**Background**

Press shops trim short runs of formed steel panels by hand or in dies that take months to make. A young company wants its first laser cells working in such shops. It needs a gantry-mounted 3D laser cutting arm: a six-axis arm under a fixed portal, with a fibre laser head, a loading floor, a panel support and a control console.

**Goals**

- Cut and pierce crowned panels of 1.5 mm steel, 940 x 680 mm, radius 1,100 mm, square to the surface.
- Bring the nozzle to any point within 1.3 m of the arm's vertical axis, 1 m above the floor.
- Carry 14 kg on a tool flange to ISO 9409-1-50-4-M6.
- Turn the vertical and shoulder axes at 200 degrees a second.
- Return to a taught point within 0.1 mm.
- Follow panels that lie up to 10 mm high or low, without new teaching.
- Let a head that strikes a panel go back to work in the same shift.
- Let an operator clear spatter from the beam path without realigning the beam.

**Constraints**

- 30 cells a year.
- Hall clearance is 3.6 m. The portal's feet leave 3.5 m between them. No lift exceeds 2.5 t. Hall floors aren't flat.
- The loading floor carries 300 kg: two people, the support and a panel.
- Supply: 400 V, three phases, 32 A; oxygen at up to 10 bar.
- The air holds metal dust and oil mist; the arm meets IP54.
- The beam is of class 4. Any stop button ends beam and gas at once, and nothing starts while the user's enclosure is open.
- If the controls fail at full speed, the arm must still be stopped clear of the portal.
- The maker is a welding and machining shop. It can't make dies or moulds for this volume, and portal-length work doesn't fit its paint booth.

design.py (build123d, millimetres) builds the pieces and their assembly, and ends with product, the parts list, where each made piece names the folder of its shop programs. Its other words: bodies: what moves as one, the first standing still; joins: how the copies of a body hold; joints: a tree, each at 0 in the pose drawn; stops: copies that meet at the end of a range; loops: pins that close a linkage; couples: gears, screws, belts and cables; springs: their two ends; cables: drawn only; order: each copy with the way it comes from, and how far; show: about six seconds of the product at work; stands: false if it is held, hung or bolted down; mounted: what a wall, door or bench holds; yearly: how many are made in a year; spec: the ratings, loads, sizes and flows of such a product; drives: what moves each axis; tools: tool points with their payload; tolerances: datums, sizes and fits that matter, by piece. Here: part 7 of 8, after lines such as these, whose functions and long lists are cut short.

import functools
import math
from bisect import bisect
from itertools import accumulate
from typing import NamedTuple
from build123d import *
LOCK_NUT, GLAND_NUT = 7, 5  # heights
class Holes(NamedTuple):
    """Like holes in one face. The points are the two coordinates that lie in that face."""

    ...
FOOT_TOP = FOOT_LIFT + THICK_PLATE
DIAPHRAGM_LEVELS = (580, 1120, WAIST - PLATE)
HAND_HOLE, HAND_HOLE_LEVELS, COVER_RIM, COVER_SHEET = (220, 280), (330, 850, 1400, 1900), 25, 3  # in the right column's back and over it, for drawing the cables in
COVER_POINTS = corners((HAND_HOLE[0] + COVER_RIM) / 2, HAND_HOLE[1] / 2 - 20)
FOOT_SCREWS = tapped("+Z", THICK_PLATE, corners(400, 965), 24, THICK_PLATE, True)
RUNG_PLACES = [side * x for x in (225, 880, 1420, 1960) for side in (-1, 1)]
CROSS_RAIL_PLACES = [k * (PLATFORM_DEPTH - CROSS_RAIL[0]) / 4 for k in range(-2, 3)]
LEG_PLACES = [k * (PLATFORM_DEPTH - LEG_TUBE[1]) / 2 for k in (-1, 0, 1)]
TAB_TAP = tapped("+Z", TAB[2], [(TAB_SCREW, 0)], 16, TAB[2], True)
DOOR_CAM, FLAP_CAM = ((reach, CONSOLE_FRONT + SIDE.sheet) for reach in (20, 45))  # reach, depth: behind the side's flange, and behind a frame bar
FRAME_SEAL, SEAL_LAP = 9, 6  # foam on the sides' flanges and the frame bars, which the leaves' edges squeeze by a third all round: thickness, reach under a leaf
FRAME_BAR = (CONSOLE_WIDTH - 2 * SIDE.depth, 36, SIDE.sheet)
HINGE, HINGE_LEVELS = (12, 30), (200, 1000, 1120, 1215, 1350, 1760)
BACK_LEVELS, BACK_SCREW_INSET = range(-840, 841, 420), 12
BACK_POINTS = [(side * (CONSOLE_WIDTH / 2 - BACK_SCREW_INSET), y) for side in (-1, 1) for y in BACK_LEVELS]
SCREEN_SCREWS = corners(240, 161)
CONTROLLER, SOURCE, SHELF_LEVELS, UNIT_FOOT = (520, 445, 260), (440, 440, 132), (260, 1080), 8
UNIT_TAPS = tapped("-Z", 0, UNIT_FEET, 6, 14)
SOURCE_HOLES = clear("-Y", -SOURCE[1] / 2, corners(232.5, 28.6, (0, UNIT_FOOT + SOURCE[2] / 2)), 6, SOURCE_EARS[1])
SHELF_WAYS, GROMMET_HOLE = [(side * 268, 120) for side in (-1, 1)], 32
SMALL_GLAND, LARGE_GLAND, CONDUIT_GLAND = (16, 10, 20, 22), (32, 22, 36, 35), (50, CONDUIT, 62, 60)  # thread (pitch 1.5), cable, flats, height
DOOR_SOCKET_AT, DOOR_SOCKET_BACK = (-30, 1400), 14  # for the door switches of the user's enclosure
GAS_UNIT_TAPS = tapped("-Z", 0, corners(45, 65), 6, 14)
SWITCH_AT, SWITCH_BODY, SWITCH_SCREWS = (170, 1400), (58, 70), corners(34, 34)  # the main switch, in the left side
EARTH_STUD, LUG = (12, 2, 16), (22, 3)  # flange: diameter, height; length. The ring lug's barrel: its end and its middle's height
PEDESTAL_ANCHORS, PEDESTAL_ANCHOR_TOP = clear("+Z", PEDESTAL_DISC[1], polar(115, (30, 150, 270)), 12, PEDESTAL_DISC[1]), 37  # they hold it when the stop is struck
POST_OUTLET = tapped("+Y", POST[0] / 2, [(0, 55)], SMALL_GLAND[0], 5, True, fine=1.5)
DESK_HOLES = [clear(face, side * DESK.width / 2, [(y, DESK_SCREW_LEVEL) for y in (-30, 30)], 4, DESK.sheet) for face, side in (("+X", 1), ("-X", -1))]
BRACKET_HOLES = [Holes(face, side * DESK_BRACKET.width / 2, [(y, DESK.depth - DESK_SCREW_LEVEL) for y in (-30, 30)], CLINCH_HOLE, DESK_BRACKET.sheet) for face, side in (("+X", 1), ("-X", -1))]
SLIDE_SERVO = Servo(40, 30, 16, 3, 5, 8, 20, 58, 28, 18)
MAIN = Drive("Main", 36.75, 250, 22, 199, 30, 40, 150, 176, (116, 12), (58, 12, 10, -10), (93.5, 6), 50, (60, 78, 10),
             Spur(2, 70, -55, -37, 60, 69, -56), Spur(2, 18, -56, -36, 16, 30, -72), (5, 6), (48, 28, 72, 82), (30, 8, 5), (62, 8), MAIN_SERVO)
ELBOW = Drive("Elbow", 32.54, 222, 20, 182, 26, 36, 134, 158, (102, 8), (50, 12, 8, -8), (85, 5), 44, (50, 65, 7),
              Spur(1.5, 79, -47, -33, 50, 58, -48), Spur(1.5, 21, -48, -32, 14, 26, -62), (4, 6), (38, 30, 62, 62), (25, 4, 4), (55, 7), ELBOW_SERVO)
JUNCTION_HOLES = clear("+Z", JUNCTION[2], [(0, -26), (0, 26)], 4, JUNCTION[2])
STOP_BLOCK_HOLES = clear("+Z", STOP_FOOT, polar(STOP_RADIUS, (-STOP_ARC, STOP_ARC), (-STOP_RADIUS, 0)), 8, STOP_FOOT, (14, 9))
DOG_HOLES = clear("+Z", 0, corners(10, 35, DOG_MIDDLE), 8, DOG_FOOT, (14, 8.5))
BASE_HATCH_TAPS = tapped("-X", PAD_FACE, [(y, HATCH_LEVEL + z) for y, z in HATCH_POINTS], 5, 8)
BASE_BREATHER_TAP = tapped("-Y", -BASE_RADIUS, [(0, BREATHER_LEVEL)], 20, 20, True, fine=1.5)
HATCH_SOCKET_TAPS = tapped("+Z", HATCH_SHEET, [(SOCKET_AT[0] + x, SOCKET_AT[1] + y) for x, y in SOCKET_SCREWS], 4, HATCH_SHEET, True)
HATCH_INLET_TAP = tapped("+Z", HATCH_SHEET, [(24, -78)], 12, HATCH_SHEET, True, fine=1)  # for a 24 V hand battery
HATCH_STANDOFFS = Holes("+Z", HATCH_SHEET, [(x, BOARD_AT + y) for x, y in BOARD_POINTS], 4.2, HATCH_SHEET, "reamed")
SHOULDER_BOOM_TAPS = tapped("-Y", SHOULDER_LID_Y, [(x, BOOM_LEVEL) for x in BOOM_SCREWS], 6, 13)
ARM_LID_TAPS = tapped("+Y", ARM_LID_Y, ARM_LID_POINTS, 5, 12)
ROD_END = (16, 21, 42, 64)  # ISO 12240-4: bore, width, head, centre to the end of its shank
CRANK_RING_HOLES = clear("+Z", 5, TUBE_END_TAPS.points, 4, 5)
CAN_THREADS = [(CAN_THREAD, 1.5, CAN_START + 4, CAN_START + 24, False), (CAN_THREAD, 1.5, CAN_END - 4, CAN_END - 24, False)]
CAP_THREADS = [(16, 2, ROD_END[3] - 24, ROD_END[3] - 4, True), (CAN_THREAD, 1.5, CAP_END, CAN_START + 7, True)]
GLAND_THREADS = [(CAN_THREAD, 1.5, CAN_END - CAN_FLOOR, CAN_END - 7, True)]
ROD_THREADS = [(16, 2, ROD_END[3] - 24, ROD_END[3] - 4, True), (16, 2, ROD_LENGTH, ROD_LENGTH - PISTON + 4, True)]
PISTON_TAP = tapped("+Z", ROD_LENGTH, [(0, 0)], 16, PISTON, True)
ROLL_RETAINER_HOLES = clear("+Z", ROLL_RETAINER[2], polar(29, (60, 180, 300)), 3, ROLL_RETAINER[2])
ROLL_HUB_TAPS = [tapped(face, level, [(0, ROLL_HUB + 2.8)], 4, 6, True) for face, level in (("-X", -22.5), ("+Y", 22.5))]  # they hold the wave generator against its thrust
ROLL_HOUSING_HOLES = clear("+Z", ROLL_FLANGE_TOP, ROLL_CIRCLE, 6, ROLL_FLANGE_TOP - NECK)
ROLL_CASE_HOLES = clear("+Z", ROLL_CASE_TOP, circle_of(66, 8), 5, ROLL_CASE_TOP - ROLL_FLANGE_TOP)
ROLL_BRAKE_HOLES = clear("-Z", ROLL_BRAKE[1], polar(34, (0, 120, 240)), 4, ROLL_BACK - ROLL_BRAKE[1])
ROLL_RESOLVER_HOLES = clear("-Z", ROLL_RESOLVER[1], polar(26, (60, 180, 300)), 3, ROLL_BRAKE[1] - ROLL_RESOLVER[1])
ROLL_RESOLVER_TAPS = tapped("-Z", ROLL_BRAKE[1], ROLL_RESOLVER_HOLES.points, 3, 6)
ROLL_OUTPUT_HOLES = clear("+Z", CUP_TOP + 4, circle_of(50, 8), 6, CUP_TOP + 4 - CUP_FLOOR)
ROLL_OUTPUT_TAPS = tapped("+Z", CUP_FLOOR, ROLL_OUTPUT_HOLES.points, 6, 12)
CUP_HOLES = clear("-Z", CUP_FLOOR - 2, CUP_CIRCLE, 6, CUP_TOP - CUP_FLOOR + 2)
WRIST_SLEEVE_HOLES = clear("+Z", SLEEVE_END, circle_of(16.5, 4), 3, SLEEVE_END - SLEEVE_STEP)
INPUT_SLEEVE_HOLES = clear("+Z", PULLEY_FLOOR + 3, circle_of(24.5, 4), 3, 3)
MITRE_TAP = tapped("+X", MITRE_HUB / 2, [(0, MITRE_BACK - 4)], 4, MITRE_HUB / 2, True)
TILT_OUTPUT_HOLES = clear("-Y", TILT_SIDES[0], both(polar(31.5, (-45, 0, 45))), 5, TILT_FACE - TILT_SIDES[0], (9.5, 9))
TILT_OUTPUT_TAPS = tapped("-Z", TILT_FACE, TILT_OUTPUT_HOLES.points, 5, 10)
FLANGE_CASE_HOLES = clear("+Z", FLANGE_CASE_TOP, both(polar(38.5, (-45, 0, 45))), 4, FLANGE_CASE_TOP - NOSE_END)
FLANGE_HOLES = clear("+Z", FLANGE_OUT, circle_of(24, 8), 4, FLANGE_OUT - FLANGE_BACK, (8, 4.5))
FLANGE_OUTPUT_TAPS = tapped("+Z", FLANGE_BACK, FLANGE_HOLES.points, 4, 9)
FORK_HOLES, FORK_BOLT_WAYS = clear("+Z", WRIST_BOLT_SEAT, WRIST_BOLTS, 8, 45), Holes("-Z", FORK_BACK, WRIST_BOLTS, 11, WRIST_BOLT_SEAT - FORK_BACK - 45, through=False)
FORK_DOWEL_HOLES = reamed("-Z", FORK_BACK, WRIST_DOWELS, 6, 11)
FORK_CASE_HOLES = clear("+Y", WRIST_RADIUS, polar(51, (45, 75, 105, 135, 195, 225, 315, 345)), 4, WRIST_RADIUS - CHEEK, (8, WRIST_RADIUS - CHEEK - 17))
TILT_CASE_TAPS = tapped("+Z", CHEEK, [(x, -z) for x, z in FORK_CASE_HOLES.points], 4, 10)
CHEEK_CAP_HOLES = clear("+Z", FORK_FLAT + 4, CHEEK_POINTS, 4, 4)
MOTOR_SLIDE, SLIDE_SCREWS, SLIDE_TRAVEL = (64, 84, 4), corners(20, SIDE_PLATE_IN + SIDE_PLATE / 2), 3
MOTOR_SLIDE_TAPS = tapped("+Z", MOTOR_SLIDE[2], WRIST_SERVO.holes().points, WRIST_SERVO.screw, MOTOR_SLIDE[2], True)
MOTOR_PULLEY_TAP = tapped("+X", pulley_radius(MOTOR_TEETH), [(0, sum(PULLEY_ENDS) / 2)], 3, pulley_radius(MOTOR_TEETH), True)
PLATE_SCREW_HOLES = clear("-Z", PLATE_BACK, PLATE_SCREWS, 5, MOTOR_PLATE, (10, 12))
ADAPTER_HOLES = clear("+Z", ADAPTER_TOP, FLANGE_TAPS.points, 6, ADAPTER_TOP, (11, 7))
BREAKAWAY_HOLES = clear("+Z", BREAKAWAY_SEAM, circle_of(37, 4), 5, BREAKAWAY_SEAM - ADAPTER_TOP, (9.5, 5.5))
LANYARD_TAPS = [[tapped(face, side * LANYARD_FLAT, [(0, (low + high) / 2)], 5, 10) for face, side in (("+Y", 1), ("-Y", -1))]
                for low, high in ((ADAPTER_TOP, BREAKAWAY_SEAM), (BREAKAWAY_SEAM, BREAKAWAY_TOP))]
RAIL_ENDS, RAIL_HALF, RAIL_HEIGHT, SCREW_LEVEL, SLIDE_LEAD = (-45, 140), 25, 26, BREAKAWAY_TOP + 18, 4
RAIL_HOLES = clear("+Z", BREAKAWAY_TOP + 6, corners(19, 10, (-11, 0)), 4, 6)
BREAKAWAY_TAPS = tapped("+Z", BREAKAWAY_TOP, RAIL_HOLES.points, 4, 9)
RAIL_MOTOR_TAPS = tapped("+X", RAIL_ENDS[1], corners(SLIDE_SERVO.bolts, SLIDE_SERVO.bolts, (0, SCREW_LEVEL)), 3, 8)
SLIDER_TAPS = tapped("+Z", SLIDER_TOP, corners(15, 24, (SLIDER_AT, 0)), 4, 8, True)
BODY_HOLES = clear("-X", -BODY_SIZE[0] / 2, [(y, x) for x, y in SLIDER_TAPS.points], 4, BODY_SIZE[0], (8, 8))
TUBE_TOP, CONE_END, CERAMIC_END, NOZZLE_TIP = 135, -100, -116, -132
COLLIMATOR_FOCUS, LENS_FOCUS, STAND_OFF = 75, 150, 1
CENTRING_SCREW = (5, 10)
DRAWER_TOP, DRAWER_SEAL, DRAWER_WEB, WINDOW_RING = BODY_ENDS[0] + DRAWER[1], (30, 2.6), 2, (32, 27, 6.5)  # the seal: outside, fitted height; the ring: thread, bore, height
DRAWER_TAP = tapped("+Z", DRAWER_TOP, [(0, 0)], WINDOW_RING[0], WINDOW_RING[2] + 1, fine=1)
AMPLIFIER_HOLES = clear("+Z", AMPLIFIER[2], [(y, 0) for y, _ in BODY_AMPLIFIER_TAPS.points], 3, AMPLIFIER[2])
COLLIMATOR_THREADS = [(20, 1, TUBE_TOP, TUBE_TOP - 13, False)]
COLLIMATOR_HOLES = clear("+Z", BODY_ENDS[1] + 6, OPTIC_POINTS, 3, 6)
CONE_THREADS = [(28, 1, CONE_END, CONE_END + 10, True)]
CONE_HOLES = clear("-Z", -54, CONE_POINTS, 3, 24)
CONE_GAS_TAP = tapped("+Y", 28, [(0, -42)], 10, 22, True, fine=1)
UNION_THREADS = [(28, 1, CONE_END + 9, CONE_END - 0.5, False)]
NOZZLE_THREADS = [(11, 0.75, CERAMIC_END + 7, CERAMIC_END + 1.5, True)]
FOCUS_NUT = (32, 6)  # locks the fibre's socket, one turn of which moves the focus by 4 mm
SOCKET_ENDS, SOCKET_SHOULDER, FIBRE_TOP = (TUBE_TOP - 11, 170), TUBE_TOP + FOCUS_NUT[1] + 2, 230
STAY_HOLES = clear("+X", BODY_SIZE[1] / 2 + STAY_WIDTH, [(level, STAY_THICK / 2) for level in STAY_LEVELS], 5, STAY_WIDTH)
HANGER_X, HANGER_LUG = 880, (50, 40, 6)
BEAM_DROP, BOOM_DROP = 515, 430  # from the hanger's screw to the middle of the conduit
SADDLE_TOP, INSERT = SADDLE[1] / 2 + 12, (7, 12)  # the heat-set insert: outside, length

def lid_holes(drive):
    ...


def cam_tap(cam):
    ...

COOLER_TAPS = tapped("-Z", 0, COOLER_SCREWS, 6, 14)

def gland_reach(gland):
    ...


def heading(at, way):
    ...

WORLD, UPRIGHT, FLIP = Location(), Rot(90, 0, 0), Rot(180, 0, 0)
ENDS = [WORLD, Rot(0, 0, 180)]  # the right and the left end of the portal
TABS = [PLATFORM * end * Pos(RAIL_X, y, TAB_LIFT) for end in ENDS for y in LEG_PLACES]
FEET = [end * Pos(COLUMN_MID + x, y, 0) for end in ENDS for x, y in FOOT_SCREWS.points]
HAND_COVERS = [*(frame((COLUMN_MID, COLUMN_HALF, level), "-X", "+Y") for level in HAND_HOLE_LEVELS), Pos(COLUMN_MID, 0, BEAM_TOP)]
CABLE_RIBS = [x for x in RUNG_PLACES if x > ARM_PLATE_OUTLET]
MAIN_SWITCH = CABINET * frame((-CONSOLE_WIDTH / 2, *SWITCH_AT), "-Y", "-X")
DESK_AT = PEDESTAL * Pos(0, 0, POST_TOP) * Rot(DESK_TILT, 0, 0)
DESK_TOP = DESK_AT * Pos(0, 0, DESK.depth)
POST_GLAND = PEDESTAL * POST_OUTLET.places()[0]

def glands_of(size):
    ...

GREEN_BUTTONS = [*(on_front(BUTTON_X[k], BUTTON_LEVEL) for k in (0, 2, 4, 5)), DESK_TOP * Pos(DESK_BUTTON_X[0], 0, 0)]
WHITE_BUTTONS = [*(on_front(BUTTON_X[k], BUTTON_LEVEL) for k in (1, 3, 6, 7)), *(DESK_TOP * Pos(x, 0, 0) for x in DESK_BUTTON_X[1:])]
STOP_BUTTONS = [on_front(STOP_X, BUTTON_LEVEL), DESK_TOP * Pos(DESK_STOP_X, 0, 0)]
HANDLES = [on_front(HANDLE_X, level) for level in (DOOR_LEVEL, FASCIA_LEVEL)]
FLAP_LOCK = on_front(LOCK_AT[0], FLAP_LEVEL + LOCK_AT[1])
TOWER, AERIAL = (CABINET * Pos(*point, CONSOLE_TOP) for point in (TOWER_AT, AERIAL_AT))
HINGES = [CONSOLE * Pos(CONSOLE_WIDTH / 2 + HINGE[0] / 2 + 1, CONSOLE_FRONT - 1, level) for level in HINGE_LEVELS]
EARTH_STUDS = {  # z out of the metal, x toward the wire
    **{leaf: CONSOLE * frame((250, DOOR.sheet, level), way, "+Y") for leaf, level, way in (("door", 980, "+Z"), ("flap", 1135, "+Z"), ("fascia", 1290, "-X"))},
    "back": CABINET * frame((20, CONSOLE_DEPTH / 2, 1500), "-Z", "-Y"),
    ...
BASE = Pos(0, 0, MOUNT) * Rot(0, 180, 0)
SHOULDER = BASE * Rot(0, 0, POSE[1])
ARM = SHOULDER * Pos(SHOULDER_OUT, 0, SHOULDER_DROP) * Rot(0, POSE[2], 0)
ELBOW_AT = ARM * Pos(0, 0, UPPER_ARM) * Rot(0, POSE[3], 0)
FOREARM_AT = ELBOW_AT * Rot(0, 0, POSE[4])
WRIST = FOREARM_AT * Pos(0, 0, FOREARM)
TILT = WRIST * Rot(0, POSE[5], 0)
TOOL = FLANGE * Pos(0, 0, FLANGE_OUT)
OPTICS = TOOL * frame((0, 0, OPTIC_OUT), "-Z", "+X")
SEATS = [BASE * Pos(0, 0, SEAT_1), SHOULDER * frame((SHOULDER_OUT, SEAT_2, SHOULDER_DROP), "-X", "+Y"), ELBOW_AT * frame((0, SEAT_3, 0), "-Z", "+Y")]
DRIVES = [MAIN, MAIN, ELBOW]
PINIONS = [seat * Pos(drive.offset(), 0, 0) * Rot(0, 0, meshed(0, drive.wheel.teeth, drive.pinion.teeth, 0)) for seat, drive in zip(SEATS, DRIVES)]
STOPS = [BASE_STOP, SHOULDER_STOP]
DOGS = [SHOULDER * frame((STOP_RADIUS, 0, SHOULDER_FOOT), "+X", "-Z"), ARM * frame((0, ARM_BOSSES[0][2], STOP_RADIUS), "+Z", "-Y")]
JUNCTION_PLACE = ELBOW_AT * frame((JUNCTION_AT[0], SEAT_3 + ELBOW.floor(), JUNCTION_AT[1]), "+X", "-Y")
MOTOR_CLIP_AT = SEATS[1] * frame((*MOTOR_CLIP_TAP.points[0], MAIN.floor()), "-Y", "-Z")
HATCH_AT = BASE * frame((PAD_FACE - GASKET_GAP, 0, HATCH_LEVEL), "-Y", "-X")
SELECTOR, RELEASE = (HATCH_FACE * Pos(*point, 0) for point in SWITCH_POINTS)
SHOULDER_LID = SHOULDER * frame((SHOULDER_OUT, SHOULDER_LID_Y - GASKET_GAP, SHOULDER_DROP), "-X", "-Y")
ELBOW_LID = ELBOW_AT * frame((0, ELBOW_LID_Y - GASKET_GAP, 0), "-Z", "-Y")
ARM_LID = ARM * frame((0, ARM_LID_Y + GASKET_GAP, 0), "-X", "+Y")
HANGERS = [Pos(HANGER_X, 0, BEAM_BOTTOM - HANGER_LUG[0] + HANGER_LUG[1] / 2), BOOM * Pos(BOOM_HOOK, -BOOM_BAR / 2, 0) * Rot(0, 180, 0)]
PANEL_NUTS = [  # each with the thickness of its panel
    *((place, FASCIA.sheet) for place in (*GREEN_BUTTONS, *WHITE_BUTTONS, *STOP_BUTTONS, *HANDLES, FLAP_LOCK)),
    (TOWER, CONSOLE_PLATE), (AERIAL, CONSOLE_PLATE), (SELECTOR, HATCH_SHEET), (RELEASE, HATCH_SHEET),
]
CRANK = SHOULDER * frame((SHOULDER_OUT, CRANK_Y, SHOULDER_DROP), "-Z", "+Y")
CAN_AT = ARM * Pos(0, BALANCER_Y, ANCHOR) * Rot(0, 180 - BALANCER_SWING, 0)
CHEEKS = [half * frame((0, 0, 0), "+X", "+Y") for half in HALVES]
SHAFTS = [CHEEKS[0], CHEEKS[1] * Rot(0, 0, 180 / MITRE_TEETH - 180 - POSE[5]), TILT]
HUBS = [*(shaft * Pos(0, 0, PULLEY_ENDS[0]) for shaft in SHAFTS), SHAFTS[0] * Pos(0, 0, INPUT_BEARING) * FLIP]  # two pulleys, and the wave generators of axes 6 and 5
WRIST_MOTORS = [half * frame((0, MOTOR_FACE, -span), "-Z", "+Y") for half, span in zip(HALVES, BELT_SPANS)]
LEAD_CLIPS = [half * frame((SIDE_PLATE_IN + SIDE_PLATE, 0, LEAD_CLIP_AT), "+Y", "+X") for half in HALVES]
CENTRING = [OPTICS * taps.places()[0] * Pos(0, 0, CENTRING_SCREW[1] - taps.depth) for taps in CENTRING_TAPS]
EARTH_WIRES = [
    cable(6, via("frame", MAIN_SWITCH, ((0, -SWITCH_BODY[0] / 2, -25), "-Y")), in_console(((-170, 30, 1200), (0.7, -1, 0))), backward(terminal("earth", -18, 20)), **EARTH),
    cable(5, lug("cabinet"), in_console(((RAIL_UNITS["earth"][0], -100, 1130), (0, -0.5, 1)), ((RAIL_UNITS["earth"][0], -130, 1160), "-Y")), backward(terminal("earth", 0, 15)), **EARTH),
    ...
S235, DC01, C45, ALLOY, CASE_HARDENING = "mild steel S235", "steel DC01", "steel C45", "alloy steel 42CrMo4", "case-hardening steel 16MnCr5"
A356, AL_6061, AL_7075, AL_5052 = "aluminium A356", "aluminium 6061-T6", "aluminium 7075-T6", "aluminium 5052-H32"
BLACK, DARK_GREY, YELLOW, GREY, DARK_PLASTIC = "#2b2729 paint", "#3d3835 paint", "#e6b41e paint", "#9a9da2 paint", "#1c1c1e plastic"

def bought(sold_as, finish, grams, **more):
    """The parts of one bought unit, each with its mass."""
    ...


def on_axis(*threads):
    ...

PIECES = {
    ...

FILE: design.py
    **bought("push button 22 mm, 24 V 2 A", "white plastic", {"Release button": 35, "White button": 35}),
    **bought("push button 22 mm, green, 24 V 2 A", "#1fa37a plastic", {"Green button": 35}),
    **bought("emergency stop button 22 mm, two channels, 24 V 2 A", "#c0281e plastic", {"Stop button": 70}),
    **bought("emergency stop collar 60 mm", "#e6b41e plastic", {"Stop collar": 4}),
    **bought("panel nut M22x1", DARK_PLASTIC, {"Panel nut": 3}),
    **bought("spring balancer 3 to 5 kg", "#b9c43a plastic", {"Beam hanger": 700}),
    **bought("spring balancer 1.5 to 3 kg", YELLOW, {"Boom hanger": 600}),

    **bought("magnetic breakaway coupling 30 N m, with 24 V collision switch", "aluminium", {"Breakaway": 240, "Breakaway plate": 240}),
    **bought("swaged eye end M5 for 2 mm stainless wire rope, 2 kN", "steel", {"Lanyard eye": 2}),
    **bought("amplifier for a capacitive gap sensor, 24 V 1 W", "aluminium", {"Amplifier": 45}),
    **bought(f"ball screw stage KK50, lead {SLIDE_LEAD}", "steel", {"Slide rail": 780, "Slide screw": 90, "Slider": 230}),
    **bought(f"fused silica lens 30 mm, f {LENS_FOCUS}", "clear", {"Focus lens": 9}, material="glass"),
    **bought(f"fused silica lens 30 mm, f {COLLIMATOR_FOCUS}", "clear", {"Collimator lens": 9}, material="glass"),
    **bought("fused silica window 30x5", "clear", {"Protective window": 8}, material="glass"),
    **bought("lens retaining ring M32x1", "black plastic", {"Window ring": 4}, material=AL_6061),
    **bought("spring-energised PTFE face seal 24x30x3, for oxygen at 25 bar", "white plastic", {"Drawer seal": 2}, material="PTFE", flexible=True),
    **bought("alumina nozzle holder 26 mm with sensor pin, M11", "white plastic", {"Ceramic ring": 20}),
    **bought("QBH fibre connector with bayonet and strain relief", DARK_PLASTIC, {"Fibre socket": 110, "Fibre plug": 220}),
    **bought("push-in elbow M5 for 6 mm tube", "nickel", {"Water fitting": 8}),
    **bought("push-in elbow M10x1 with thread sealant, for 8 mm tube, 16 bar", "nickel", {"Gas fitting": 20}),

    **bought("capacitive height controller 24 V 30 W", "#56607a plastic", {"Height controller": 1400}),
    **bought("robot controller 400 V 16 A, with drive contactors and seven amplifiers", GREY, {"Arm controller": 50000}),
    **bought("water-cooled fibre laser source 500 W, 230 V 10 A, in a 19 inch case, with an interlock input", GREY, {"Laser source": 30000}),
    **bought("water chiller 230 V 6 A, 1.8 kW of cooling at two temperatures, with pumps, and a flow and temperature switch in each circuit", BLACK, {"Chiller": 55000}),
    **bought("oxygen unit 24 V 8 W: solenoid valve and proportional regulator, 0 to 10 bar for 0 to 10 V", GREY, {"Gas unit": 1900}),
    **bought("lockable main switch 400 V 32 A, three poles, with neutral and earth terminals", "#c0281e plastic", {"Main switch": 300}),
    **bought("circuit breakers, one of three poles C16 and three of one pole C10", "white plastic", {"Breakers": 720}),
    **bought("neutral terminal blocks, six ways", "#2f62b4 plastic", {"Neutral terminals": 90}),
    **bought("earth terminal blocks, twelve ways", "#86b02c plastic", {"Earth terminals": 240}),
    **bought("weld stud M6x16 with flange, for earthing", "steel", {"Earth stud": 5}, material=S235),
    **bought("ring cable lug M6", "nickel", {"Earth lug": 3}),
    **bought("cabinet cooler 230 V 350 W", BLACK, {"Cooler": 17000}),
    **bought("top-hat rail EN 60715 35x7.5", "zinc steel", {"Top-hat rail": 140}),
    **bought("safety relay 24 V, two channels, with instant contacts and contacts delayed by 0.6 s", "#e6b41e plastic", {"Safety relay": 320}),
    **bought("power supply 230 V to 24 V 10 A, fused", GREY, {"Power supply": 900}),
    **bought("panel computer 21 inch, 24 V 60 W", DARK_PLASTIC, {"Monitor": 5200}),
    **bought("panel computer 21 inch, 24 V 60 W", "#8fa6c0 plastic", {"Screen": 600}),
    **bought("signal tower 24 V 6 W, three lamps", DARK_PLASTIC, {"Tower pole": 180}),
    **bought("signal tower 24 V 6 W, three lamps", "#1f8a70 plastic", {"Green lamp": 70}),
    **bought("signal tower 24 V 6 W, three lamps", "#e8851c plastic", {"Amber lamp": 70}),
    **bought("signal tower 24 V 6 W, three lamps", "#d8321e plastic", {"Red lamp": 70}),
    **bought("panel aerial 2.4 GHz for the hand set", DARK_PLASTIC, {"Aerial": 40}),
    **bought("quarter-turn cabinet handle with detents", "chrome", {"Door handle": 100, "Handle lever": 70}),
    **bought("quarter-turn cabinet lock 22 mm with detents", "chrome", {"Flap lock": 30, "Lock barrel": 25}),
    **bought("lock cam 20 mm", "zinc steel", {"Door cam": 16}),
    **bought("lock cam 45 mm", "zinc steel", {"Flap cam": 30}),
    **bought("socket of a weld-on lift-off hinge 12x60", BLACK, {"Hinge knuckle": 36}, material=S235),
    **bought("pin of a weld-on lift-off hinge 12x60", BLACK, {"Hinge pin": 44}, material=S235),
    **bought(f"self-adhesive foam strip, {FRAME_SEAL} thick", "black rubber", {"Frame seal": 70}, material="foam"),
    **bought("cable gland M16x1.5, 5 to 10 mm", DARK_PLASTIC, {"Small gland": 7}),
    **bought("cable gland M32x1.5, 18 to 25 mm", DARK_PLASTIC, {"Large gland": 30}),
    **bought("conduit gland M50x1.5 with side branches", DARK_PLASTIC, {"Conduit gland": 110}),
    **bought("gland nut M16x1.5", DARK_PLASTIC, {"Small gland nut": 1, "Door socket nut": 1}),
    **bought("keyed panel socket M12 with cap, eight poles, 24 V 2 A, for a hole M16x1.5", "nickel", {"Door socket": 22}),
    **bought("gland nut M32x1.5", DARK_PLASTIC, {"Large gland nut": 3}),
    **bought("gland nut M50x1.5", DARK_PLASTIC, {"Conduit gland nut": 8}),
    **bought("cable grommet 32 mm", "black rubber", {"Grommet": 6, "Shelf grommet": 6}, material="rubber EPDM"),
    **bought("slit cable grommet 80 mm", "black rubber", {"Column grommet": 45}, material="rubber EPDM"),
    **bought("mains plug IEC 60309, 400 V 32 A, three phases, neutral and earth", "#c0281e plastic", {"Mains plug": 320}),
    **bought("pressed steel panel 1.5 mm", "#4a4240 paint", {"Work panel": 7650}, material=DC01, prop=True),
}

GLAND_SIZES = {"Small": SMALL_GLAND, "Large": LARGE_GLAND, "Conduit": CONDUIT_GLAND}
THREADS = {
    "Foot plate": FOOT_SCREWS.threads(), "Foot tab": TAB_TAP.threads(),
    "Spring can": on_axis(*CAN_THREADS), "Can cap": on_axis(*CAP_THREADS), "Can gland": on_axis(*GLAND_THREADS), "Spring rod": on_axis(*ROD_THREADS), "Piston": PISTON_TAP.threads(),
    "Rod end": on_axis((16, 2, ROD_END[3], ROD_END[3] - 28, False)),
    "Nozzle cone": on_axis(*CONE_THREADS), "Union nut": on_axis(*UNION_THREADS), "Nozzle": on_axis(*NOZZLE_THREADS), "Collimator tube": on_axis(*COLLIMATOR_THREADS),
    "Ceramic ring": on_axis((*NOZZLE_THREADS[0][:2], CERAMIC_END, CERAMIC_END + 8, False)), "Fibre socket": on_axis((*COLLIMATOR_THREADS[0][:2], SOCKET_ENDS[0], SOCKET_SHOULDER, True)),
    "Focus nut": on_axis((*COLLIMATOR_THREADS[0][:2], 0, FOCUS_NUT[1], False)),
    "Main reducer case": MAIN.rear_taps().threads(), "Elbow reducer case": ELBOW.rear_taps().threads(), "Roll reducer output": ROLL_OUTPUT_TAPS.threads(), "Roll brake": ROLL_RESOLVER_TAPS.threads(),
    "Wave generator": [thread for tap in ROLL_HUB_TAPS for thread in tap.threads()], "Mitre gear": MITRE_TAP.threads(), "Motor pulley": MOTOR_PULLEY_TAP.threads(),
    "Tilt reducer case": TILT_CASE_TAPS.threads(), "Tilt reducer output": TILT_OUTPUT_TAPS.threads(), "Flange reducer output": FLANGE_OUTPUT_TAPS.threads(),
    "Drawer screw": on_axis((4, 0.7, 0, -10, True)), "Spring plunger": on_axis((5, 0.8, 0, 1.5 - CENTRING_SCREW[1], True)), "Battery inlet": on_axis((12, HATCH_INLET_TAP.fine, 0, -14, True)),
    "Breakaway": [thread for tap in LANYARD_TAPS[0] for thread in tap.threads()], "Breakaway plate": [thread for tap in (BREAKAWAY_TAPS, *LANYARD_TAPS[1]) for thread in tap.threads()],
    "Window drawer": DRAWER_TAP.threads(), "Window ring": on_axis((WINDOW_RING[0], DRAWER_TAP.fine, WINDOW_RING[2], 0, True)),
    "Slide rail": RAIL_MOTOR_TAPS.threads(), "Slider": SLIDER_TAPS.threads(),
    "Cooler": COOLER_TAPS.threads(), "Arm controller": UNIT_TAPS.threads(), "Gas unit": GAS_UNIT_TAPS.threads(),
    "Handle lever": cam_tap(DOOR_CAM).threads(), "Lock barrel": cam_tap(FLAP_CAM).threads(), "Post": POST_OUTLET.threads(),
    "Breather": on_axis((20, BASE_BREATHER_TAP.fine, 0, -14, True)), "Water fitting": on_axis((5, 0.8, 0, -4, True)), "Gas fitting": on_axis((10, CONE_GAS_TAP.fine, 0, -8, True)),
    "Panel nut": on_axis((22, 1, 0, -8, False)), "Standoff": on_axis((3, 0.5, 0, 9, False)), "Earth stud": on_axis((6, 1, EARTH_STUD[2], EARTH_STUD[1], True)),
    "Floor anchor": on_axis((20, 2.5, 30, -FOOT_TOP, True)), "Pedestal anchor": on_axis((12, 1.75, PEDESTAL_ANCHOR_TOP, 0, True)),
    "Door socket": on_axis((SMALL_GLAND[0], 1.5, 0, -DOOR_SOCKET_BACK, True)), "Door socket nut": on_axis((SMALL_GLAND[0], 1.5, 0, -GLAND_NUT, False)),
    **{f"{name} gland": on_axis((gland[0], 1.5, 0, -gland_reach(gland), True)) for name, gland in GLAND_SIZES.items()},
    **{f"{name} gland nut": on_axis((gland[0], 1.5, 0, -GLAND_NUT, False)) for name, gland in GLAND_SIZES.items()},
    **{name: on_axis((22, 1, 0, -16, True)) for name in ("Green button", "White button", "Release button", "Stop button", "Brake selector", "Door handle", "Flap lock", "Tower pole", "Aerial")},
    **{name: [{**on_axis((6, 1, 0, 0, True))[0], "from": [0, -2, SADDLE_TOP - drop], "to": [0, -2, SADDLE_TOP - drop - 10]}] for name, drop in (("Beam hanger", BEAM_DROP), ("Boom hanger", BOOM_DROP))},
}

# ---------------------------------------------------------------- order of assembly
# Each step also says which body its copies move with, and what they are joined to.

bodies, joins, groups = {"frame": []}, [], []


def copies(name, *numbers):
    return [f"{name}-{number}" for number in numbers]


def batch(name, count, which=0):
    """One of several like sets of copies; the count may be the holes that they go into."""
    count = len(count.points) if isinstance(count, Holes) else count
    return copies(name, *range(which * count + 1, (which + 1) * count + 1))


def listed(names):
    return [names] if isinstance(names, str) else list(names)


def put(names, at=WORLD, way="+Z", travel=100, body="frame", more=None, **joined):
    """names: copies, or bodies with their copies. Each further word is a join, with what every one of the copies is joined to."""
    owners = names if isinstance(names, dict) else {body: names}
    names = [name for owned in owners.values() for name in listed(owned)]
    for owner, owned in owners.items():
        bodies.setdefault(owner, []).extend(name for name in listed(owned) if name[0] != "@")
    joins.extend([name, other, how] for how, others in joined.items() for name in names for other in listed(others))
    if isinstance(way, list):
        return {"put": names, "path": [heading(at, move) for move in way], **(more or {})}
    return {"put": names, "from": heading(at, way), "travel": travel, **(more or {})}


def join(how, firsts, seconds):
    joins.extend([first, second, how] for first, second in zip(listed(firsts), listed(seconds)))


def aside(name, *steps):
    groups.append({"group": name, "steps": list(steps)})
    return "@" + name


def bearing(name, number, at, way, travel, shaft, housing):
    """shaft, housing: the body and the copy that each ring is pressed to."""
    inner, outer = (f"{name} {side} ring-{number}" for side in ("inner", "outer"))
    joins.extend([ring_name, seat, "press"] for ring_name, (_, seat) in ((inner, shaft), (outer, housing)) if seat)
    return put({shaft[0]: inner, housing[0]: outer}, at, way, travel)


def earth_steps(name, metal, body="frame"):
    """The stud is welded on before the paint; lug and nut follow it."""
    number, at = list(EARTH_STUDS).index(name) + 1, EARTH_STUDS[name]
    return [put(f"Earth stud-{number}", at, travel=30, body=body, weld=metal)], [put(f"Earth {part}-{number}", at, travel=30, body=body) for part in ("lug", "nut")]


def column(k, back, front, *fittings):
    end, plate, (inner, outer, top) = ENDS[k], f"Foot plate-{k + 1}", (f"{name}-{k + 1}" for name in ("Inner wing", "Outer wing", "Joint plate"))
    diaphragms = batch("Diaphragm", len(DIAPHRAGM_LEVELS), k)
    return aside(
        f"column {k + 1}",
        put(plate),
        put(inner, weld=plate),
        put(back, end, "+Y", 800, weld=[plate, inner]),
        put(diaphragms, end, "-Y", 1600, weld=[inner, back]),
        put(outer, end, "+X", 700, weld=[plate, back, *diaphragms]),
        put(f"Slope plate-{k + 1}", end, "-Y", 1600, weld=back),
        put(front, end, "-Y", 800, weld=[plate, inner, outer, f"Slope plate-{k + 1}"]),
        put(top, weld=[inner, back, front]),
        *fittings,
        put(batch("Foot screw", FOOT_SCREWS, k), travel=160),
        put(batch("Foot nut", FOOT_SCREWS, k), travel=140),
    )

def beam():
    inner, outer, flanges, rungs = copies("Web", 1, 2), copies("Web", 3, 4), batch("Bottom flange", 2), batch("Rung", len(RUNG_PLACES))
    join("weld", flanges * 2, inner[::-1] + outer[::-1])
    join("weld", batch("Rib", len(RUNG_PLACES)), rungs)
    return aside(
        "beam",
        put("Top plate-1"),
        put(inner + outer, way="-Z", travel=320, weld="Top plate-1"),
        put(batch("End plate", 2), way="-Z", travel=320, weld=["Top plate-1", *outer]),
        put(batch("Rib", len(RUNG_PLACES)), way="-Z", travel=320, weld=inner),
        put(rungs, way="-Z", travel=150, weld=inner),
        put(flanges, way="-Z"),
        put(copies("Joint plate", 3, 4), way="-Z", weld=flanges),
        put("Arm plate-1", way="-Z", weld=flanges),
        put("Hanger lug-1", way="-Z", weld=rungs[RUNG_PLACES.index(HANGER_X)]),
    )


def platform():
    rails, legs, cross = batch("Side rail", 2), batch("Platform leg", len(TABS)), batch("Cross rail", len(CROSS_RAIL_PLACES))
    join("weld", legs, [rail for rail in rails for _ in LEG_PLACES])
    join("weld", legs, batch("Foot tab", len(TABS)))
    join("weld", batch("Rail cap", 4), rails + rails[::-1])
    join("weld", batch("Deck", 2), rails)
    stud, wire = earth_steps("platform", rails[0])
    return aside(
        "platform",
        put(rails[0]),
        put(cross, weld=rails),
        put(rails[1]),
        put(batch("Rail cap", 4)),
        put(legs, way="-Z"),
        put(batch("Foot tab", len(TABS)), way="-Z"),
        put("Deck-1", weld=cross),
        put("Deck-2", weld=cross),
        *stud, *wire,
        put(batch("Platform screw", len(TABS)), travel=200),
        put(batch("Platform nut", len(TABS)), travel=200),
    )


def stand():
    join("weld", batch("Stand foot", 4), batch("Stand leg", 4))
    return aside(
        "stand",
        put("Stand leg-1"),
        put("Long rail-1", way="-X", weld=copies("Stand leg", 1, 2)),
        put("Stand leg-2", way="-X"),
        put(copies("Short rail", 1, 3), way="-Y", weld=copies("Stand leg", 1, 4)),
        put(copies("Short rail", 2, 4), way="-Y", weld=copies("Stand leg", 2, 3)),
        put(copies("Stand leg", 3, 4), way="-Y"),
        put("Long rail-2", way="-Y", weld=copies("Stand leg", 3, 4)),
        put(batch("Stand foot", 4), way="-Z"),
    )


def panel_nuts(*places):
    return copies("Panel nut", *(k + 1 for k, (place, _) in enumerate(PANEL_NUTS) if any(place is other for other in places)))


LEAVES = {"door": ("Door handle-1", "Handle lever-1", "Door cam-1", 0), "flap": ("Flap lock-1", "Lock barrel-1", "Flap cam-1", 2), "fascia": ("Door handle-2", "Handle lever-2", "Door cam-2", 1)}


def leaf(name, *fittings):
    (lock, spindle, _, number), sheet = LEAVES[name], f"{name.capitalize()}-1"
    stud, wire = earth_steps(name, sheet, name)
    return aside(
        name,
        put(sheet, body=name),
        put(batch("Hinge knuckle", 2, list(LEAVES).index(name)), way="+X", body=name, weld=sheet),
        *stud, *wire,
        put({name: lock, f"{name} cam": spindle}, way="-Y"),
        put(panel_nuts((*HANDLES, FLAP_LOCK)[number]), way="+Y", body=name),
        *fittings,
    )


def console_back():
    stud, wire = earth_steps("back", "Console back-1")
    glands = [(f"{name} gland", len(glands_of(size))) for name, size in GLAND_SIZES.items()]
    return aside(
        "console back",
        put("Console back-1"),
        *stud, *wire,
        put("Gas unit-1", way="+Y"),
        put(batch("Gas unit screw", GAS_UNIT_TAPS), way="-Y"),
        put("Grommet-1", way="+Y", press="Console back-1"),
        put([copy for name, count in glands for copy in batch(name, count)], way="+Y"),
        put([copy for name, count in glands for copy in batch(f"{name} nut", count)], way="-Y"),
        put("Door socket-1", way="+Y"),
        put("Door socket nut-1", way="-Y"),
    )


def console():
    rails, sides, shelves = batch("Plinth rail", 2), ["Left side-1", "Right side-1"], batch("Shelf", len(SHELF_LEVELS))
    studs, wires = zip(earth_steps("cabinet", shelves[1]), earth_steps("to portal", rails[1]), earth_steps("to platform", rails[1]))
    outside, inside = (functools.partial(put, way=way, body="fascia") for way in ("-Y", "+Y"))
    leaves = [leaf("door"), leaf("flap"), leaf(
        "fascia",
        outside(["Monitor-1", "Screen-1"]),
        outside(batch("Monitor screw", len(SCREEN_SCREWS))),
        inside(batch("Monitor nut", len(SCREEN_SCREWS))),
        outside("Stop collar-1"),
        outside(["Stop button-1", *batch("Green button", 4), *batch("White button", 4)]),
        inside(panel_nuts(STOP_BUTTONS[0], *GREEN_BUTTONS[:4], *WHITE_BUTTONS[:4])),
    )]
    in_front, from_behind = [(0, 0, FRAME_BAR[1] + 2), (0, -700, 0)], [(0, 40, 0), (40, 0, 20), (0, 600, 0)]
    with_nuts = [aside(side[:-2].lower(), put(side), put(batch("Back nut", len(BACK_LEVELS), k), way=[(0, -10, 0), (60 - 120 * k, 0, 0)], press=side)) for k, side in enumerate(sides)]
    join("weld", sides, ["Console floor-1"] * 2)
    join("glue", "Screen-1", "Monitor-1")  # by its maker
    return aside(
        "console",
        put("Console floor-1"),
        put(rails, way="-Z", weld="Console floor-1"),
        put(batch("Plinth tie", 2), way="-Z", weld=rails),
        put(with_nuts[0]),
        put(shelves, way="+X", travel=700, weld=sides),
        put(with_nuts[1], way="+X"),
        put("Console roof-1", weld=sides),
        put(batch("Rack post", 2), way="-Y", weld=["Console floor-1", shelves[0]]),
        put(batch("Hinge pin", len(HINGES)), way="+X", weld=sides[1]),
        *(step for steps in studs + wires for step in steps),
        put("Frame bar-1", way="-Y", weld="Console floor-1"),
        put("Frame bar-2", way="-Y", weld="Console roof-1"),
        put(copies("Frame bar", 3, 4), way="-Y", weld=sides),
        put("Frame bar-5", way="+Y", weld="Console floor-1"),
        put("Frame bar-6", way="+Y", weld="Console roof-1"),
        *(put(batch("Shelf grommet", len(SHELF_WAYS), k), way="+Z", travel=40, press=shelf) for k, shelf in enumerate(shelves)),
        put("Cooler-1", way="+X"),
        put(batch("Cooler screw", COOLER_TAPS), way=[(-30, 0, 0), (0, -700, 0)]),
        put("Main switch-1", MAIN_SWITCH),
        put(batch("Switch screw", len(SWITCH_SCREWS)), MAIN_SWITCH),
        put(batch("Switch nut", len(SWITCH_SCREWS)), MAIN_SWITCH, "-Z"),
        put(["Arm controller-1"], way=in_front),
        put(batch("Unit screw", UNIT_TAPS), way="-Z", travel=40),
        put(["Laser source-1"], way=in_front),
        put(batch("Source screw", SOURCE_HOLES), way="-Y"),
        put("Top-hat rail-1", way=[(0, 0, 60), (0, -700, 0)]),
        put(batch("Rail screw", 2)),
        put(batch("Rail nut", 2), way="-Z", travel=40),
        put(["Breakers-1", "Neutral terminals-1", "Earth terminals-1", "Safety relay-1", "Power supply-1"], snap="Top-hat rail-1"),
        put(["Tower pole-1", "Green lamp-1", "Amber lamp-1", "Red lamp-1"]),
        put("Aerial-1"),
        put(panel_nuts(TOWER, AERIAL), way="-Z"),
        put("Frame seal-1", way="-Y", glue=sides),
        *(put(hung, way=[(0, 0, HINGE[1] - 4), (0, -100, 0)]) for hung in leaves),
        put({f"{name} cam": cam for name, (_, _, cam, _) in LEAVES.items()}, way=from_behind),
        put({f"{name} cam": f"Cam screw-{number + 1}" for name, (*_, number) in LEAVES.items()}, way=from_behind),
        put(console_back(), way="+Y"),
        put(batch("Back screw", len(BACK_POINTS)), way="+Y"),
    )


def pedestal():
    stud, wire = earth_steps("pedestal", "Desk bracket-1")
    desk = aside(
        "desk",
        put("Desk-1"),
        put("Stop collar-2", DESK_TOP),
        put(["Stop button-2", "Green button-5", *copies("White button", 5, 6)], DESK_TOP),
        put(panel_nuts(STOP_BUTTONS[1], GREEN_BUTTONS[4], *WHITE_BUTTONS[4:]), DESK_TOP, "-Z"),
    )
    return aside(
        "pedestal",
        put("Pedestal disc-1"),
        put("Post-1", weld="Pedestal disc-1"),
        put("Desk bracket-1", DESK_AT, weld="Post-1"),
        *(put(batch("Desk nut", holes, k), way=way, travel=20, press="Desk bracket-1") for k, (holes, way) in enumerate(zip(BRACKET_HOLES, ("-X", "+X")))),
        *stud, *wire,
        put(f"Small gland-{len(glands_of(SMALL_GLAND)) + 1}", POST_GLAND),
        put(desk, DESK_AT),
        put(batch("Desk screw", DESK_HOLES[0]), way="+X"),
        put(batch("Desk screw", DESK_HOLES[1], 1), way="-X"),
    )


LINKS = ["frame", "shoulder", "upper arm", "elbow", "forearm", "tilting body", "flange", "head"]
CARRIED = [LINKS[:2], LINKS[1:3], LINKS[3:1:-1]]  # for axes 1 to 3: the link with the reducer's case, and the link with its carrier


def part_of(k, what):
    return f"{DRIVES[k].name} {what}-{k % 2 + 1}"


def servo(name, number, fixed, turning):
    return put({fixed: copies(f"{name} stator", number) + copies(f"{name} brake", number) + copies(f"{name} resolver", number), turning: f"{name} rotor-{number}"})


def reducer_steps(k):
    drive, (fixed, moving) = DRIVES[k], CARRIED[k]
    unit = {fixed: [part_of(k, "reducer case"), part_of(k, "reducer seal"), *batch(f"{drive.name} reducer bearing", 2, k % 2)], moving: part_of(k, "reducer carrier"), f"input {k + 1}": part_of(k, "reducer input")}
    return [
        put(f"Link dowel-{k + 1}", SEATS[k], body=fixed, press=("Base-1", "Shoulder-1", "Elbow-1")[k]),
        put(unit, SEATS[k], "+Z", 150),
        put(batch(f"{drive.name} case screw", drive.case_holes(), k % 2), SEATS[k], body=fixed),
        put(f"Link dowel-{k + 4}", SEATS[k], body=moving, press=part_of(k, "reducer carrier")),
    ]


def stop_steps(k):
    """The block is screwed down first: its dowel holes are reamed through block and casting at once."""
    on, name = functools.partial(put, at=SEATS[k], body=LINKS[k]), ("Stop block-1", "Shoulder stop-1")[k]
    return [on(name), on(batch("Stop screw", STOP_BLOCK_HOLES, k)), on(batch("Stop dowel", STOPS[k].dowel_holes(), k), press=("Base-1", "Shoulder-1")[k]), on(batch("Buffer", 2, k), glue=name)]


def dog_steps(k):
    on = functools.partial(put, at=DOGS[k], body=LINKS[k + 1])
    return [on(f"Stop dog-{k + 1}"), on(batch("Dog screw", DOG_HOLES, k))]


def spur_stage_steps(k):
    """These go in from behind, once the next link sits on the carrier."""
    drive, (fixed, moving), sleeve, rotor = DRIVES[k], CARRIED[k], f"input {k + 1}", f"rotor {k + 1}"
    behind = functools.partial(put, at=SEATS[k], way="-Z", travel=420, body=fixed)
    place = ("Base", "Shoulder", "Elbow")[k]
    tube = ("Base tube-1", "Main tube-1", "Elbow tube-1")[k]
    motor = aside(f"motor {k + 1}", servo(drive.name, k % 2 + 1, fixed, rotor), put(part_of(k, "pinion"), PINIONS[k], body=rotor), put(part_of(k, "pinion screw"), PINIONS[k], "-X", body=rotor))
    return [
        behind(batch(f"{drive.name} output screw", drive.output_holes(), k % 2), body=moving),
        behind(part_of(k, "wheel"), body=sleeve),
        bearing(drive.name, k % 2 + 1, SEATS[k], "-Z", 420, (sleeve, part_of(k, "reducer input")), (fixed, part_of(k, "gear case"))),
        behind(part_of(k, "gear case")),
        behind(batch(f"{drive.name} gear case screw", drive.gear_case_holes(), k % 2)),
        behind(batch(f"{drive.name} grease plug", drive.plug_tap(), k % 2)),
        behind(tube),
        behind(batch(f"{drive.name} tube screw", drive.tube_holes(), k % 2)),
        behind(batch(f"{drive.name} tube dowel", drive.dowel_holes(), k % 2), press=part_of(k, "gear case")),
        behind(f"{place} grip-1", press=tube),
        behind(part_of(k, "motor seal")),
        behind(motor),
        behind(batch(f"{drive.name} motor screw", drive.servo.holes(), k % 2)),
    ]


def hatch():
    return aside(
        "hatch",
        put("Hatch-1"),
        put(batch("Standoff", HATCH_STANDOFFS), HATCH_AT, press="Hatch-1"),
        put(["Socket-1", "Hood-1"], HATCH_AT),
        put(["Brake selector-1", "Release button-1", "Battery inlet-1"], HATCH_AT),
        put(batch("Socket screw", HATCH_SOCKET_TAPS), HATCH_AT),
        put(panel_nuts(SELECTOR, RELEASE), HATCH_AT, "-Z"),
        put("Brake board-1", HATCH_AT, "-Z"),
        put(batch("Board screw", HATCH_STANDOFFS), HATCH_AT, "-Z"),
    )


def balancer():
    return aside(
        "balancer",
        put("Spring rod-1", body="rod"),
        put("Piston-1", CAN_AT, "-Z", body="rod"),
        put("Balancer spring-1", CAN_AT, "+Z", 520, "can"),
        put("Can gland-1", CAN_AT, "+Z", 200, "can"),
        put("Spring can-1", CAN_AT, "-Z", 520, "can"),
        put("Can cap-1", CAN_AT, "-Z", body="can"),
        put({"rod": "Rod end-1", "shoulder": "Rod end ball-1"}, CAN_AT, "+Z"),
        put({"can": "Rod end-2", "upper arm": "Rod end ball-2"}, CAN_AT, "-Z"),
    )


def roll_unit():
    fixed, turning = (functools.partial(put, at=ELBOW_AT, body=body) for body in ("elbow", "rotor 4"))
    shaft = aside(
        "roll shaft",
        turning("Roll shaft-1"),
        turning("Roll rotor-1", glue="Roll shaft-1"),
        fixed({"elbow": ["Roll reducer case-1", "Cross roller-1", "Roll hub seal-1", "Roll output seal-1"], "rotor 4": "Wave generator-1", "forearm": ["Roll reducer output-1", "Roll hub seal-2"]}),
        *(turning(f"Generator screw-{k + 1}", way=tap.face) for k, tap in enumerate(ROLL_HUB_TAPS)),
    )
    join("glue", "Roll resolver rotor-1", "Roll shaft-1")
    return aside(
        "roll unit",
        fixed("Roll housing-1"),
        bearing("Roll", 1, ELBOW_AT, "+Z", 100, ("rotor 4", "Roll shaft-1"), ("elbow", "Roll housing-1")),
        fixed("Roll retainer-1"),
        fixed(batch("Retainer screw", ROLL_RETAINER_HOLES)),
        fixed("Roll stator-1", glue="Roll housing-1"),
        fixed("Roll dowel-2", press="Roll housing-1"),
        fixed(shaft, travel=150),
        fixed(batch("Roll case screw", ROLL_CASE_HOLES)),
        turning("Roll collar-1", way="-Z", glue="Roll shaft-1"),
        fixed({"elbow": "Roll brake-1", "rotor 4": "Roll brake disc-1"}, way="-Z"),
        fixed(batch("Roll brake screw", ROLL_BRAKE_HOLES), way="-Z"),
        fixed({"elbow": "Roll resolver-1", "rotor 4": "Roll resolver rotor-1"}, way="-Z"),
        fixed(batch("Roll resolver screw", ROLL_RESOLVER_HOLES), way="-Z"),
        fixed("Roll dowel-3", body="forearm", press="Roll reducer output-1"),
    )


def forearm():
    on = functools.partial(put, at=FOREARM_AT, body="forearm")
    return aside(
        "forearm", on("Forearm cup-1"), on("Roll tube-1", travel=200, glue="Forearm cup-1"), on("Roll liner-2", press="Roll tube-1"), on("Roll dowel-4", press="Forearm cup-1"),
        on("Forearm-1"), on(batch("Cup screw", CUP_HOLES), way="-Z"),
    )


CARTRIDGES = [  # sleeve, shaft, and their bodies
    ("Input sleeve-1", "Input shaft-1", "forearm", "input 5"), ("Wrist sleeve-1", "Mitre shaft-1", "tilting body", "cross shaft"), ("Wrist sleeve-2", "Mitre shaft-2", "tilting body", "input 6"),
]


def cartridge(k):
    """The gear is pushed home against its shim, which takes the play out of both bearings, before its screw is set."""
    sleeve, shaft, fixed, turning = CARTRIDGES[k]
    on = functools.partial(put, at=SHAFTS[k], body=turning)
    return aside(
        f"{turning} cartridge",
        on(sleeve, body=fixed),
        on(f"Wrist sleeve seal-{k}" if k else "Input sleeve seal-1", way="-Z", body=fixed),
        *(bearing("Shaft", 2 * k + end, SHAFTS[k], way, 40, (turning, None), (fixed, sleeve)) for end, way in ((1, "-Z"), (2, "+Z"))),
        *([on(f"Shaft seal-{k + 1}", body=fixed, press=sleeve)] if k < 2 else []),
        on(shaft),
        *([on(f"Mitre shim-{k}", way="-Z"), on(f"Mitre gear-{k}", way="-Z"), on(f"Mitre screw-{k}", way="+X")] if k else []),
    )


def hub_steps(k, body):
    return [put(f"Hub {part}-{k + 1}", HUBS[k], travel=150, body=body) for part in ("washer", "screw")]


def wrist_reducer(name, fixed, turning, output):
    return {fixed: [f"{name} reducer case-1", f"{name} cross roller-1"], turning: f"{name} wave generator-1", output: f"{name} reducer output-1"}


def tilting_body():
    on = functools.partial(put, at=TILT, travel=120, body="tilting body")
    return aside(
        "tilting body",
        on("Tilting body-1"),
        on(wrist_reducer("Tilt", "forearm", "input 5", "tilting body"), way="+Y"),
        on(batch("Tilt output screw", TILT_OUTPUT_HOLES), way="-Y"),
        on(cartridge(2)),
        on(batch("Wrist sleeve screw", WRIST_SLEEVE_HOLES, 1)),
        on(wrist_reducer("Flange", "tilting body", "input 6", "flange")),
        on(batch("Flange case screw", FLANGE_CASE_HOLES)),
        *hub_steps(2, "input 6"),
        on("Flange dowel-1", body="flange", press="Flange reducer output-1"),
        on("Tool flange-1", body="flange"),
        on(batch("Flange screw", FLANGE_HOLES), body="flange"),
        on("Wrist oil plug-1", way="-Z"),
    )


def wrist_motor(k):
    rotor, on = f"rotor {k + 5}", functools.partial(put, at=WRIST_MOTORS[k], body="forearm")
    return aside(
        f"motor {k + 5}",
        servo("Wrist", k + 1, "forearm", rotor),
        on(f"Motor slide-{k + 1}"),
        on(batch("Wrist motor screw", MOTOR_SLIDE_TAPS, k), way="-Z", travel=130),
        on(f"Motor pulley-{k + 1}", body=rotor),
        on(f"Pulley screw-{k + 1}", way="+X", body=rotor),
    )


def motor_carrier():
    on = functools.partial(put, at=WRIST, body="forearm")
    return aside(
        "motor carrier",
        on("Motor plate-1"),
        on("Side plate-1", way="-Z"),
        on(copies("Side plate screw", 1, 4)),
        *(on(wrist_motor(k), way="-X", travel=160) for k in range(2)),
        on("Side plate-2", way="-X"),
        on(copies("Side plate screw", 2, 3)),
        *(put(batch("Tension screw", len(SLIDE_SCREWS), k), WRIST_MOTORS[k], body="forearm") for k in range(2)),
        *(put(f"{name}-{k + 1}", LEAD_CLIPS[k], body="forearm") for name in ("Lead clip", "Lead clip screw") for k in range(2)),
    )


def wrist():
    """It is built, tensioned and tried on the bench, and goes on as one unit."""
    behind = functools.partial(put, at=WRIST, way="-Z", body="forearm")
    out = [functools.partial(put, at=cheek, travel=120, body="forearm") for cheek in CHEEKS]
    join("glue", "Cheek inner ring-1", "Wrist sleeve-1")
    return aside(
        "wrist",
        behind("Fork-1"),
        put(tilting_body(), WRIST, travel=200),
        out[0](cartridge(0)),
        out[0](batch("Input sleeve screw", INPUT_SLEEVE_HOLES)),
        out[0](batch("Tilt case screw", FORK_CASE_HOLES)),
        *hub_steps(3, "input 5"),
        bearing("Cheek", 1, CHEEKS[1], "+Z", 100, ("tilting body", None), ("forearm", "Fork-1")),
        out[1](cartridge(1)),
        out[1](batch("Wrist sleeve screw", WRIST_SLEEVE_HOLES), body="tilting body"),
        *(step for k in range(2) for step in (out[k](f"Input pulley-{k + 1}", body=CARTRIDGES[k][3]), *hub_steps(k, CARTRIDGES[k][3]))),
        behind(batch("Wrist dowel", FORK_DOWEL_HOLES), press="Fork-1"),
        behind(motor_carrier()),
        behind(batch("Plate screw", PLATE_SCREW_HOLES), travel=200),
        *(out[k](belt, more={"in_place": "threaded"}) for k, belt in enumerate(("Tilt belt-1", "Flange belt-1"))),
        *(out[k](part) for k in range(2) for part in (f"Cap seal-{k + 1}", f"Cheek cap-{k + 1}", batch("Cheek screw", CHEEK_CAP_HOLES, k))),
    )


def cutting_head():
    above, below, front = (functools.partial(put, at=OPTICS, way=way, travel=120, body="head") for way in ("+Z", "-Z", "-X"))
    cell = aside("lens cell", above("Lens cell-1"), above("Focus lens-1", glue="Lens cell-1"))
    drawer = aside("window drawer", above("Window drawer-1"), below("Drawer seal-1", press="Window drawer-1"), *(above(name) for name in ("Optic seal-2", "Protective window-1", "Window ring-1")))
    return aside(
        "cutting head",
        above("Head body-1"),
        above(cell),
        *(put(name, place, body="head") for name, place in zip((*batch("Centring screw", 2), *batch("Spring plunger", 2)), CENTRING)),
        *(above(name) for name in ("Lens carrier-1", "Optic seal-1", "Collimator lens-1", "Collimator tube-1", batch("Collimator screw", COLLIMATOR_HOLES), "Focus nut-1")),
        above(["Fibre socket-1", "Fibre plug-1"]),
        below(["Cone dowel-1", "Cone diamond pin-1"], press="Head body-1"),
        *(below(name) for name in ("Nozzle cone-1", batch("Cone screw", CONE_HOLES), "Ceramic seal-1", "Ceramic ring-1", "Union nut-1", "Nozzle-1")),
        *(front(name) for name in (drawer, "Drawer screw-1", "Amplifier-1", batch("Amplifier screw", AMPLIFIER_HOLES))),
        above(["Water fitting-1", "Gas fitting-1"], way="+Y"),
        above("Water fitting-2", way="-Y"),
        *(above(name, way="-Y") for name in ("Conduit stay-1", batch("Stay screw", STAY_HOLES))),
        *(front(name) for name in ("Conduit clamp-1", "Conduit clamp screw-1")),
    )


def tool_steps():
    on = functools.partial(put, at=TOOL, body="flange")
    return [
        on("Tool dowel-1", press="Tool flange-1"),
        on("Tool adapter-1"),
        on(batch("Adapter screw", ADAPTER_HOLES)),
        on(["Breakaway-1", "Breakaway plate-1"]),
        on(batch("Breakaway screw", BREAKAWAY_HOLES)),
        *(on(batch(part, 2, k), way=tap.face) for k, tap in enumerate(LANYARD_TAPS[0]) for part in ("Lanyard eye", "Lanyard screw")),
        on({"flange": "Slide rail-1", "slide rotor": "Slide screw-1", "head": "Slider-1"}),
        on(batch("Slide rail screw", RAIL_HOLES)),
        {**servo("Slide", 1, "flange", "slide rotor"), "from": heading(TOOL, "+X")},
        on(batch("Slide motor screw", SLIDE_SERVO.holes()), way="+X", travel=150),
        on(cutting_head()),
        on(batch("Head screw", BODY_HOLES), body="head"),
    ]


def lid_steps(name, at, screws, body):
    return [put(f"{name} gasket-1", at, body=body), put(f"{name} lid-1", at, body=body), put(batch(f"{name} lid screw", screws), at, body=body)]


def arm():
    in_arm = functools.partial(put, at=ARM, way="+Y", travel=150, body="upper arm")
    upper_arm = aside(
        "upper arm", in_arm("Upper arm-1"), *dog_steps(1), in_arm(["Main tube seal-2", "Elbow tube seal-1"], way="-Y", press="Upper arm-1"), in_arm("Tube bush-1", way="-Y", glue="Upper arm-1"),
        in_arm("Harness clip-1"), in_arm("Clip screw-1"), in_arm("Anchor pin-1", press="Upper arm-1"),
    )
    shoulder = aside("shoulder", put("Shoulder-1", body="shoulder"), *dog_steps(0), put("Main tube seal-1", SHOULDER, "-Z", body="shoulder", press="Shoulder-1"))
    crank = aside("crank", put("Crank-1", body="shoulder"), put("Crank pin-1", CRANK, body="shoulder", press="Crank-1"))
    elbow = aside("elbow", put("Elbow-1", body="elbow"), *reducer_steps(2))
    return aside(
        "arm",
        put("Base-1"),
        *stop_steps(0), *reducer_steps(0), put(shoulder, BASE), *spur_stage_steps(0),
        *stop_steps(1), *reducer_steps(1), put(upper_arm, ARM, "+Y"), *spur_stage_steps(1),
        *(put(part, MOTOR_CLIP_AT, travel=260, body="shoulder") for part in ("Motor clip-1", "Motor clip screw-1")),
        put(crank, ARM, "+Y", 150),
        *(in_arm(part, body="shoulder") for part in ("Crank ring-1", batch("Crank screw", CRANK_RING_HOLES))),
        put(balancer(), ARM, "+Y", 150),  # a split sleeve holds its rod out until it sits on both pins, and is not listed
        put({"shoulder": "Pin washer-1", "upper arm": "Pin washer-2"}, ARM, "+Y"),
        put({"shoulder": "Pin screw-1", "upper arm": "Pin screw-2"}, ARM, "+Y"),
        put(elbow, ARM, "-Y"), *spur_stage_steps(2),
        *(put(part, JUNCTION_PLACE, travel=200, body="elbow") for part in ("Junction-1", batch("Junction screw", JUNCTION_HOLES))),
        put("Roll dowel-1", ELBOW_AT, body="elbow", press="Elbow-1"),
        put(roll_unit(), ELBOW_AT, travel=150),
        put(batch("Roll housing screw", ROLL_HOUSING_HOLES), ELBOW_AT, body="elbow"),
        put(forearm(), FOREARM_AT, travel=200),
        put(batch("Roll output screw", ROLL_OUTPUT_HOLES), FOREARM_AT, travel=620, body="forearm"),
        put("Roll liner-1", ELBOW_AT, [(0, 0, -12), (0, -200, 0)], body="forearm", press="Roll tube-1"),
        put(wrist(), WRIST, travel=200),
        put(batch("Wrist bolt", FORK_HOLES), WRIST, travel=280, body="forearm"),
        *tool_steps(),
        *lid_steps("Shoulder", SHOULDER_LID, lid_holes(MAIN), "shoulder"),
        *lid_steps("Arm", ARM_LID, ARM_LID_TAPS, "upper arm"),
        *lid_steps("Elbow", ELBOW_LID, lid_holes(ELBOW), "elbow"),
        put("Hatch gasket-1", HATCH_AT),
        put(hatch(), HATCH_AT),
        put(batch("Hatch screw", BASE_HATCH_TAPS), HATCH_AT),
        put("Breather-1", BASE, "-Y"),
        put("Boom-1", SHOULDER, "-Y", body="shoulder"),
        put(batch("Boom screw", SHOULDER_BOOM_TAPS), SHOULDER, "-Y", body="shoulder"),
    )


def cable_way_steps():
    """Hands reach the cables' way by the hand holes, and from below between the beam's rungs."""
    seats = [
        ("Outer wing-1", [(100, 0, 0)]),
        *((f"Diaphragm-{k + 1}", [(0, 0, hole - level), (0, 500, 0)]) for k, (level, hole) in enumerate(zip(DIAPHRAGM_LEVELS, HAND_HOLE_LEVELS[1:]))),
        ("Joint plate-3", [(0, 0, 400)]),
        *((f"Rib-{RUNG_PLACES.index(x) + 1}", [(-100, 0, 0), (0, 0, -400)]) for x in CABLE_RIBS),
        ("Arm plate-1", [(0, 0, 20), (200, 0, 0), (0, 0, -200)]),
    ]
    return [
        *(put(f"Column grommet-{k + 1}", way=path, press=seat) for k, (seat, path) in enumerate(seats)),
        put("Grommet-2", way="+Y", travel=800, press="Column front-1"),
        *(put(part, cover) for k, cover in enumerate(HAND_COVERS) for part in (f"Hand cover-{k + 1}", batch("Cover screw", len(COVER_POINTS), k))),
    ]


def hanger_steps(k, name, body):
    saddle = f"Saddle-{k + 1}"
    hanger = aside(name.lower(), put(saddle, body=body), put(f"Saddle insert-{k + 1}", HANGERS[k], body=body, press=saddle), put(f"{name}-1", HANGERS[k], body=body))
    return [put(hanger, HANGERS[k], "-Y"), put(f"{name} screw-1", HANGERS[k], "-Y", body=body), put(f"Hanger nut-{k + 1}", HANGERS[k], "+Y", 40, body)]


join("rests", batch("Stand leg", 4), copies("Deck", 2, 2, 2, 2))
join("rests", batch("Foot screw", len(FEET)), batch("Foot pad", len(FEET)))
join("rests", batch("Foot plate", len(ENDS)), batch("Grout", len(ENDS)))
join("rests", batch("Platform screw", len(TABS)), batch("Platform pad", len(TABS)))
join("press", batch("Beam dowel", 4), copies("Joint plate", 1, 1, 2, 2))
join("glue", batch("Sign", 2), ["Column front-1", "Column face-1"])
portal_stud, portal_wire = earth_steps("portal", "Foot plate-1")
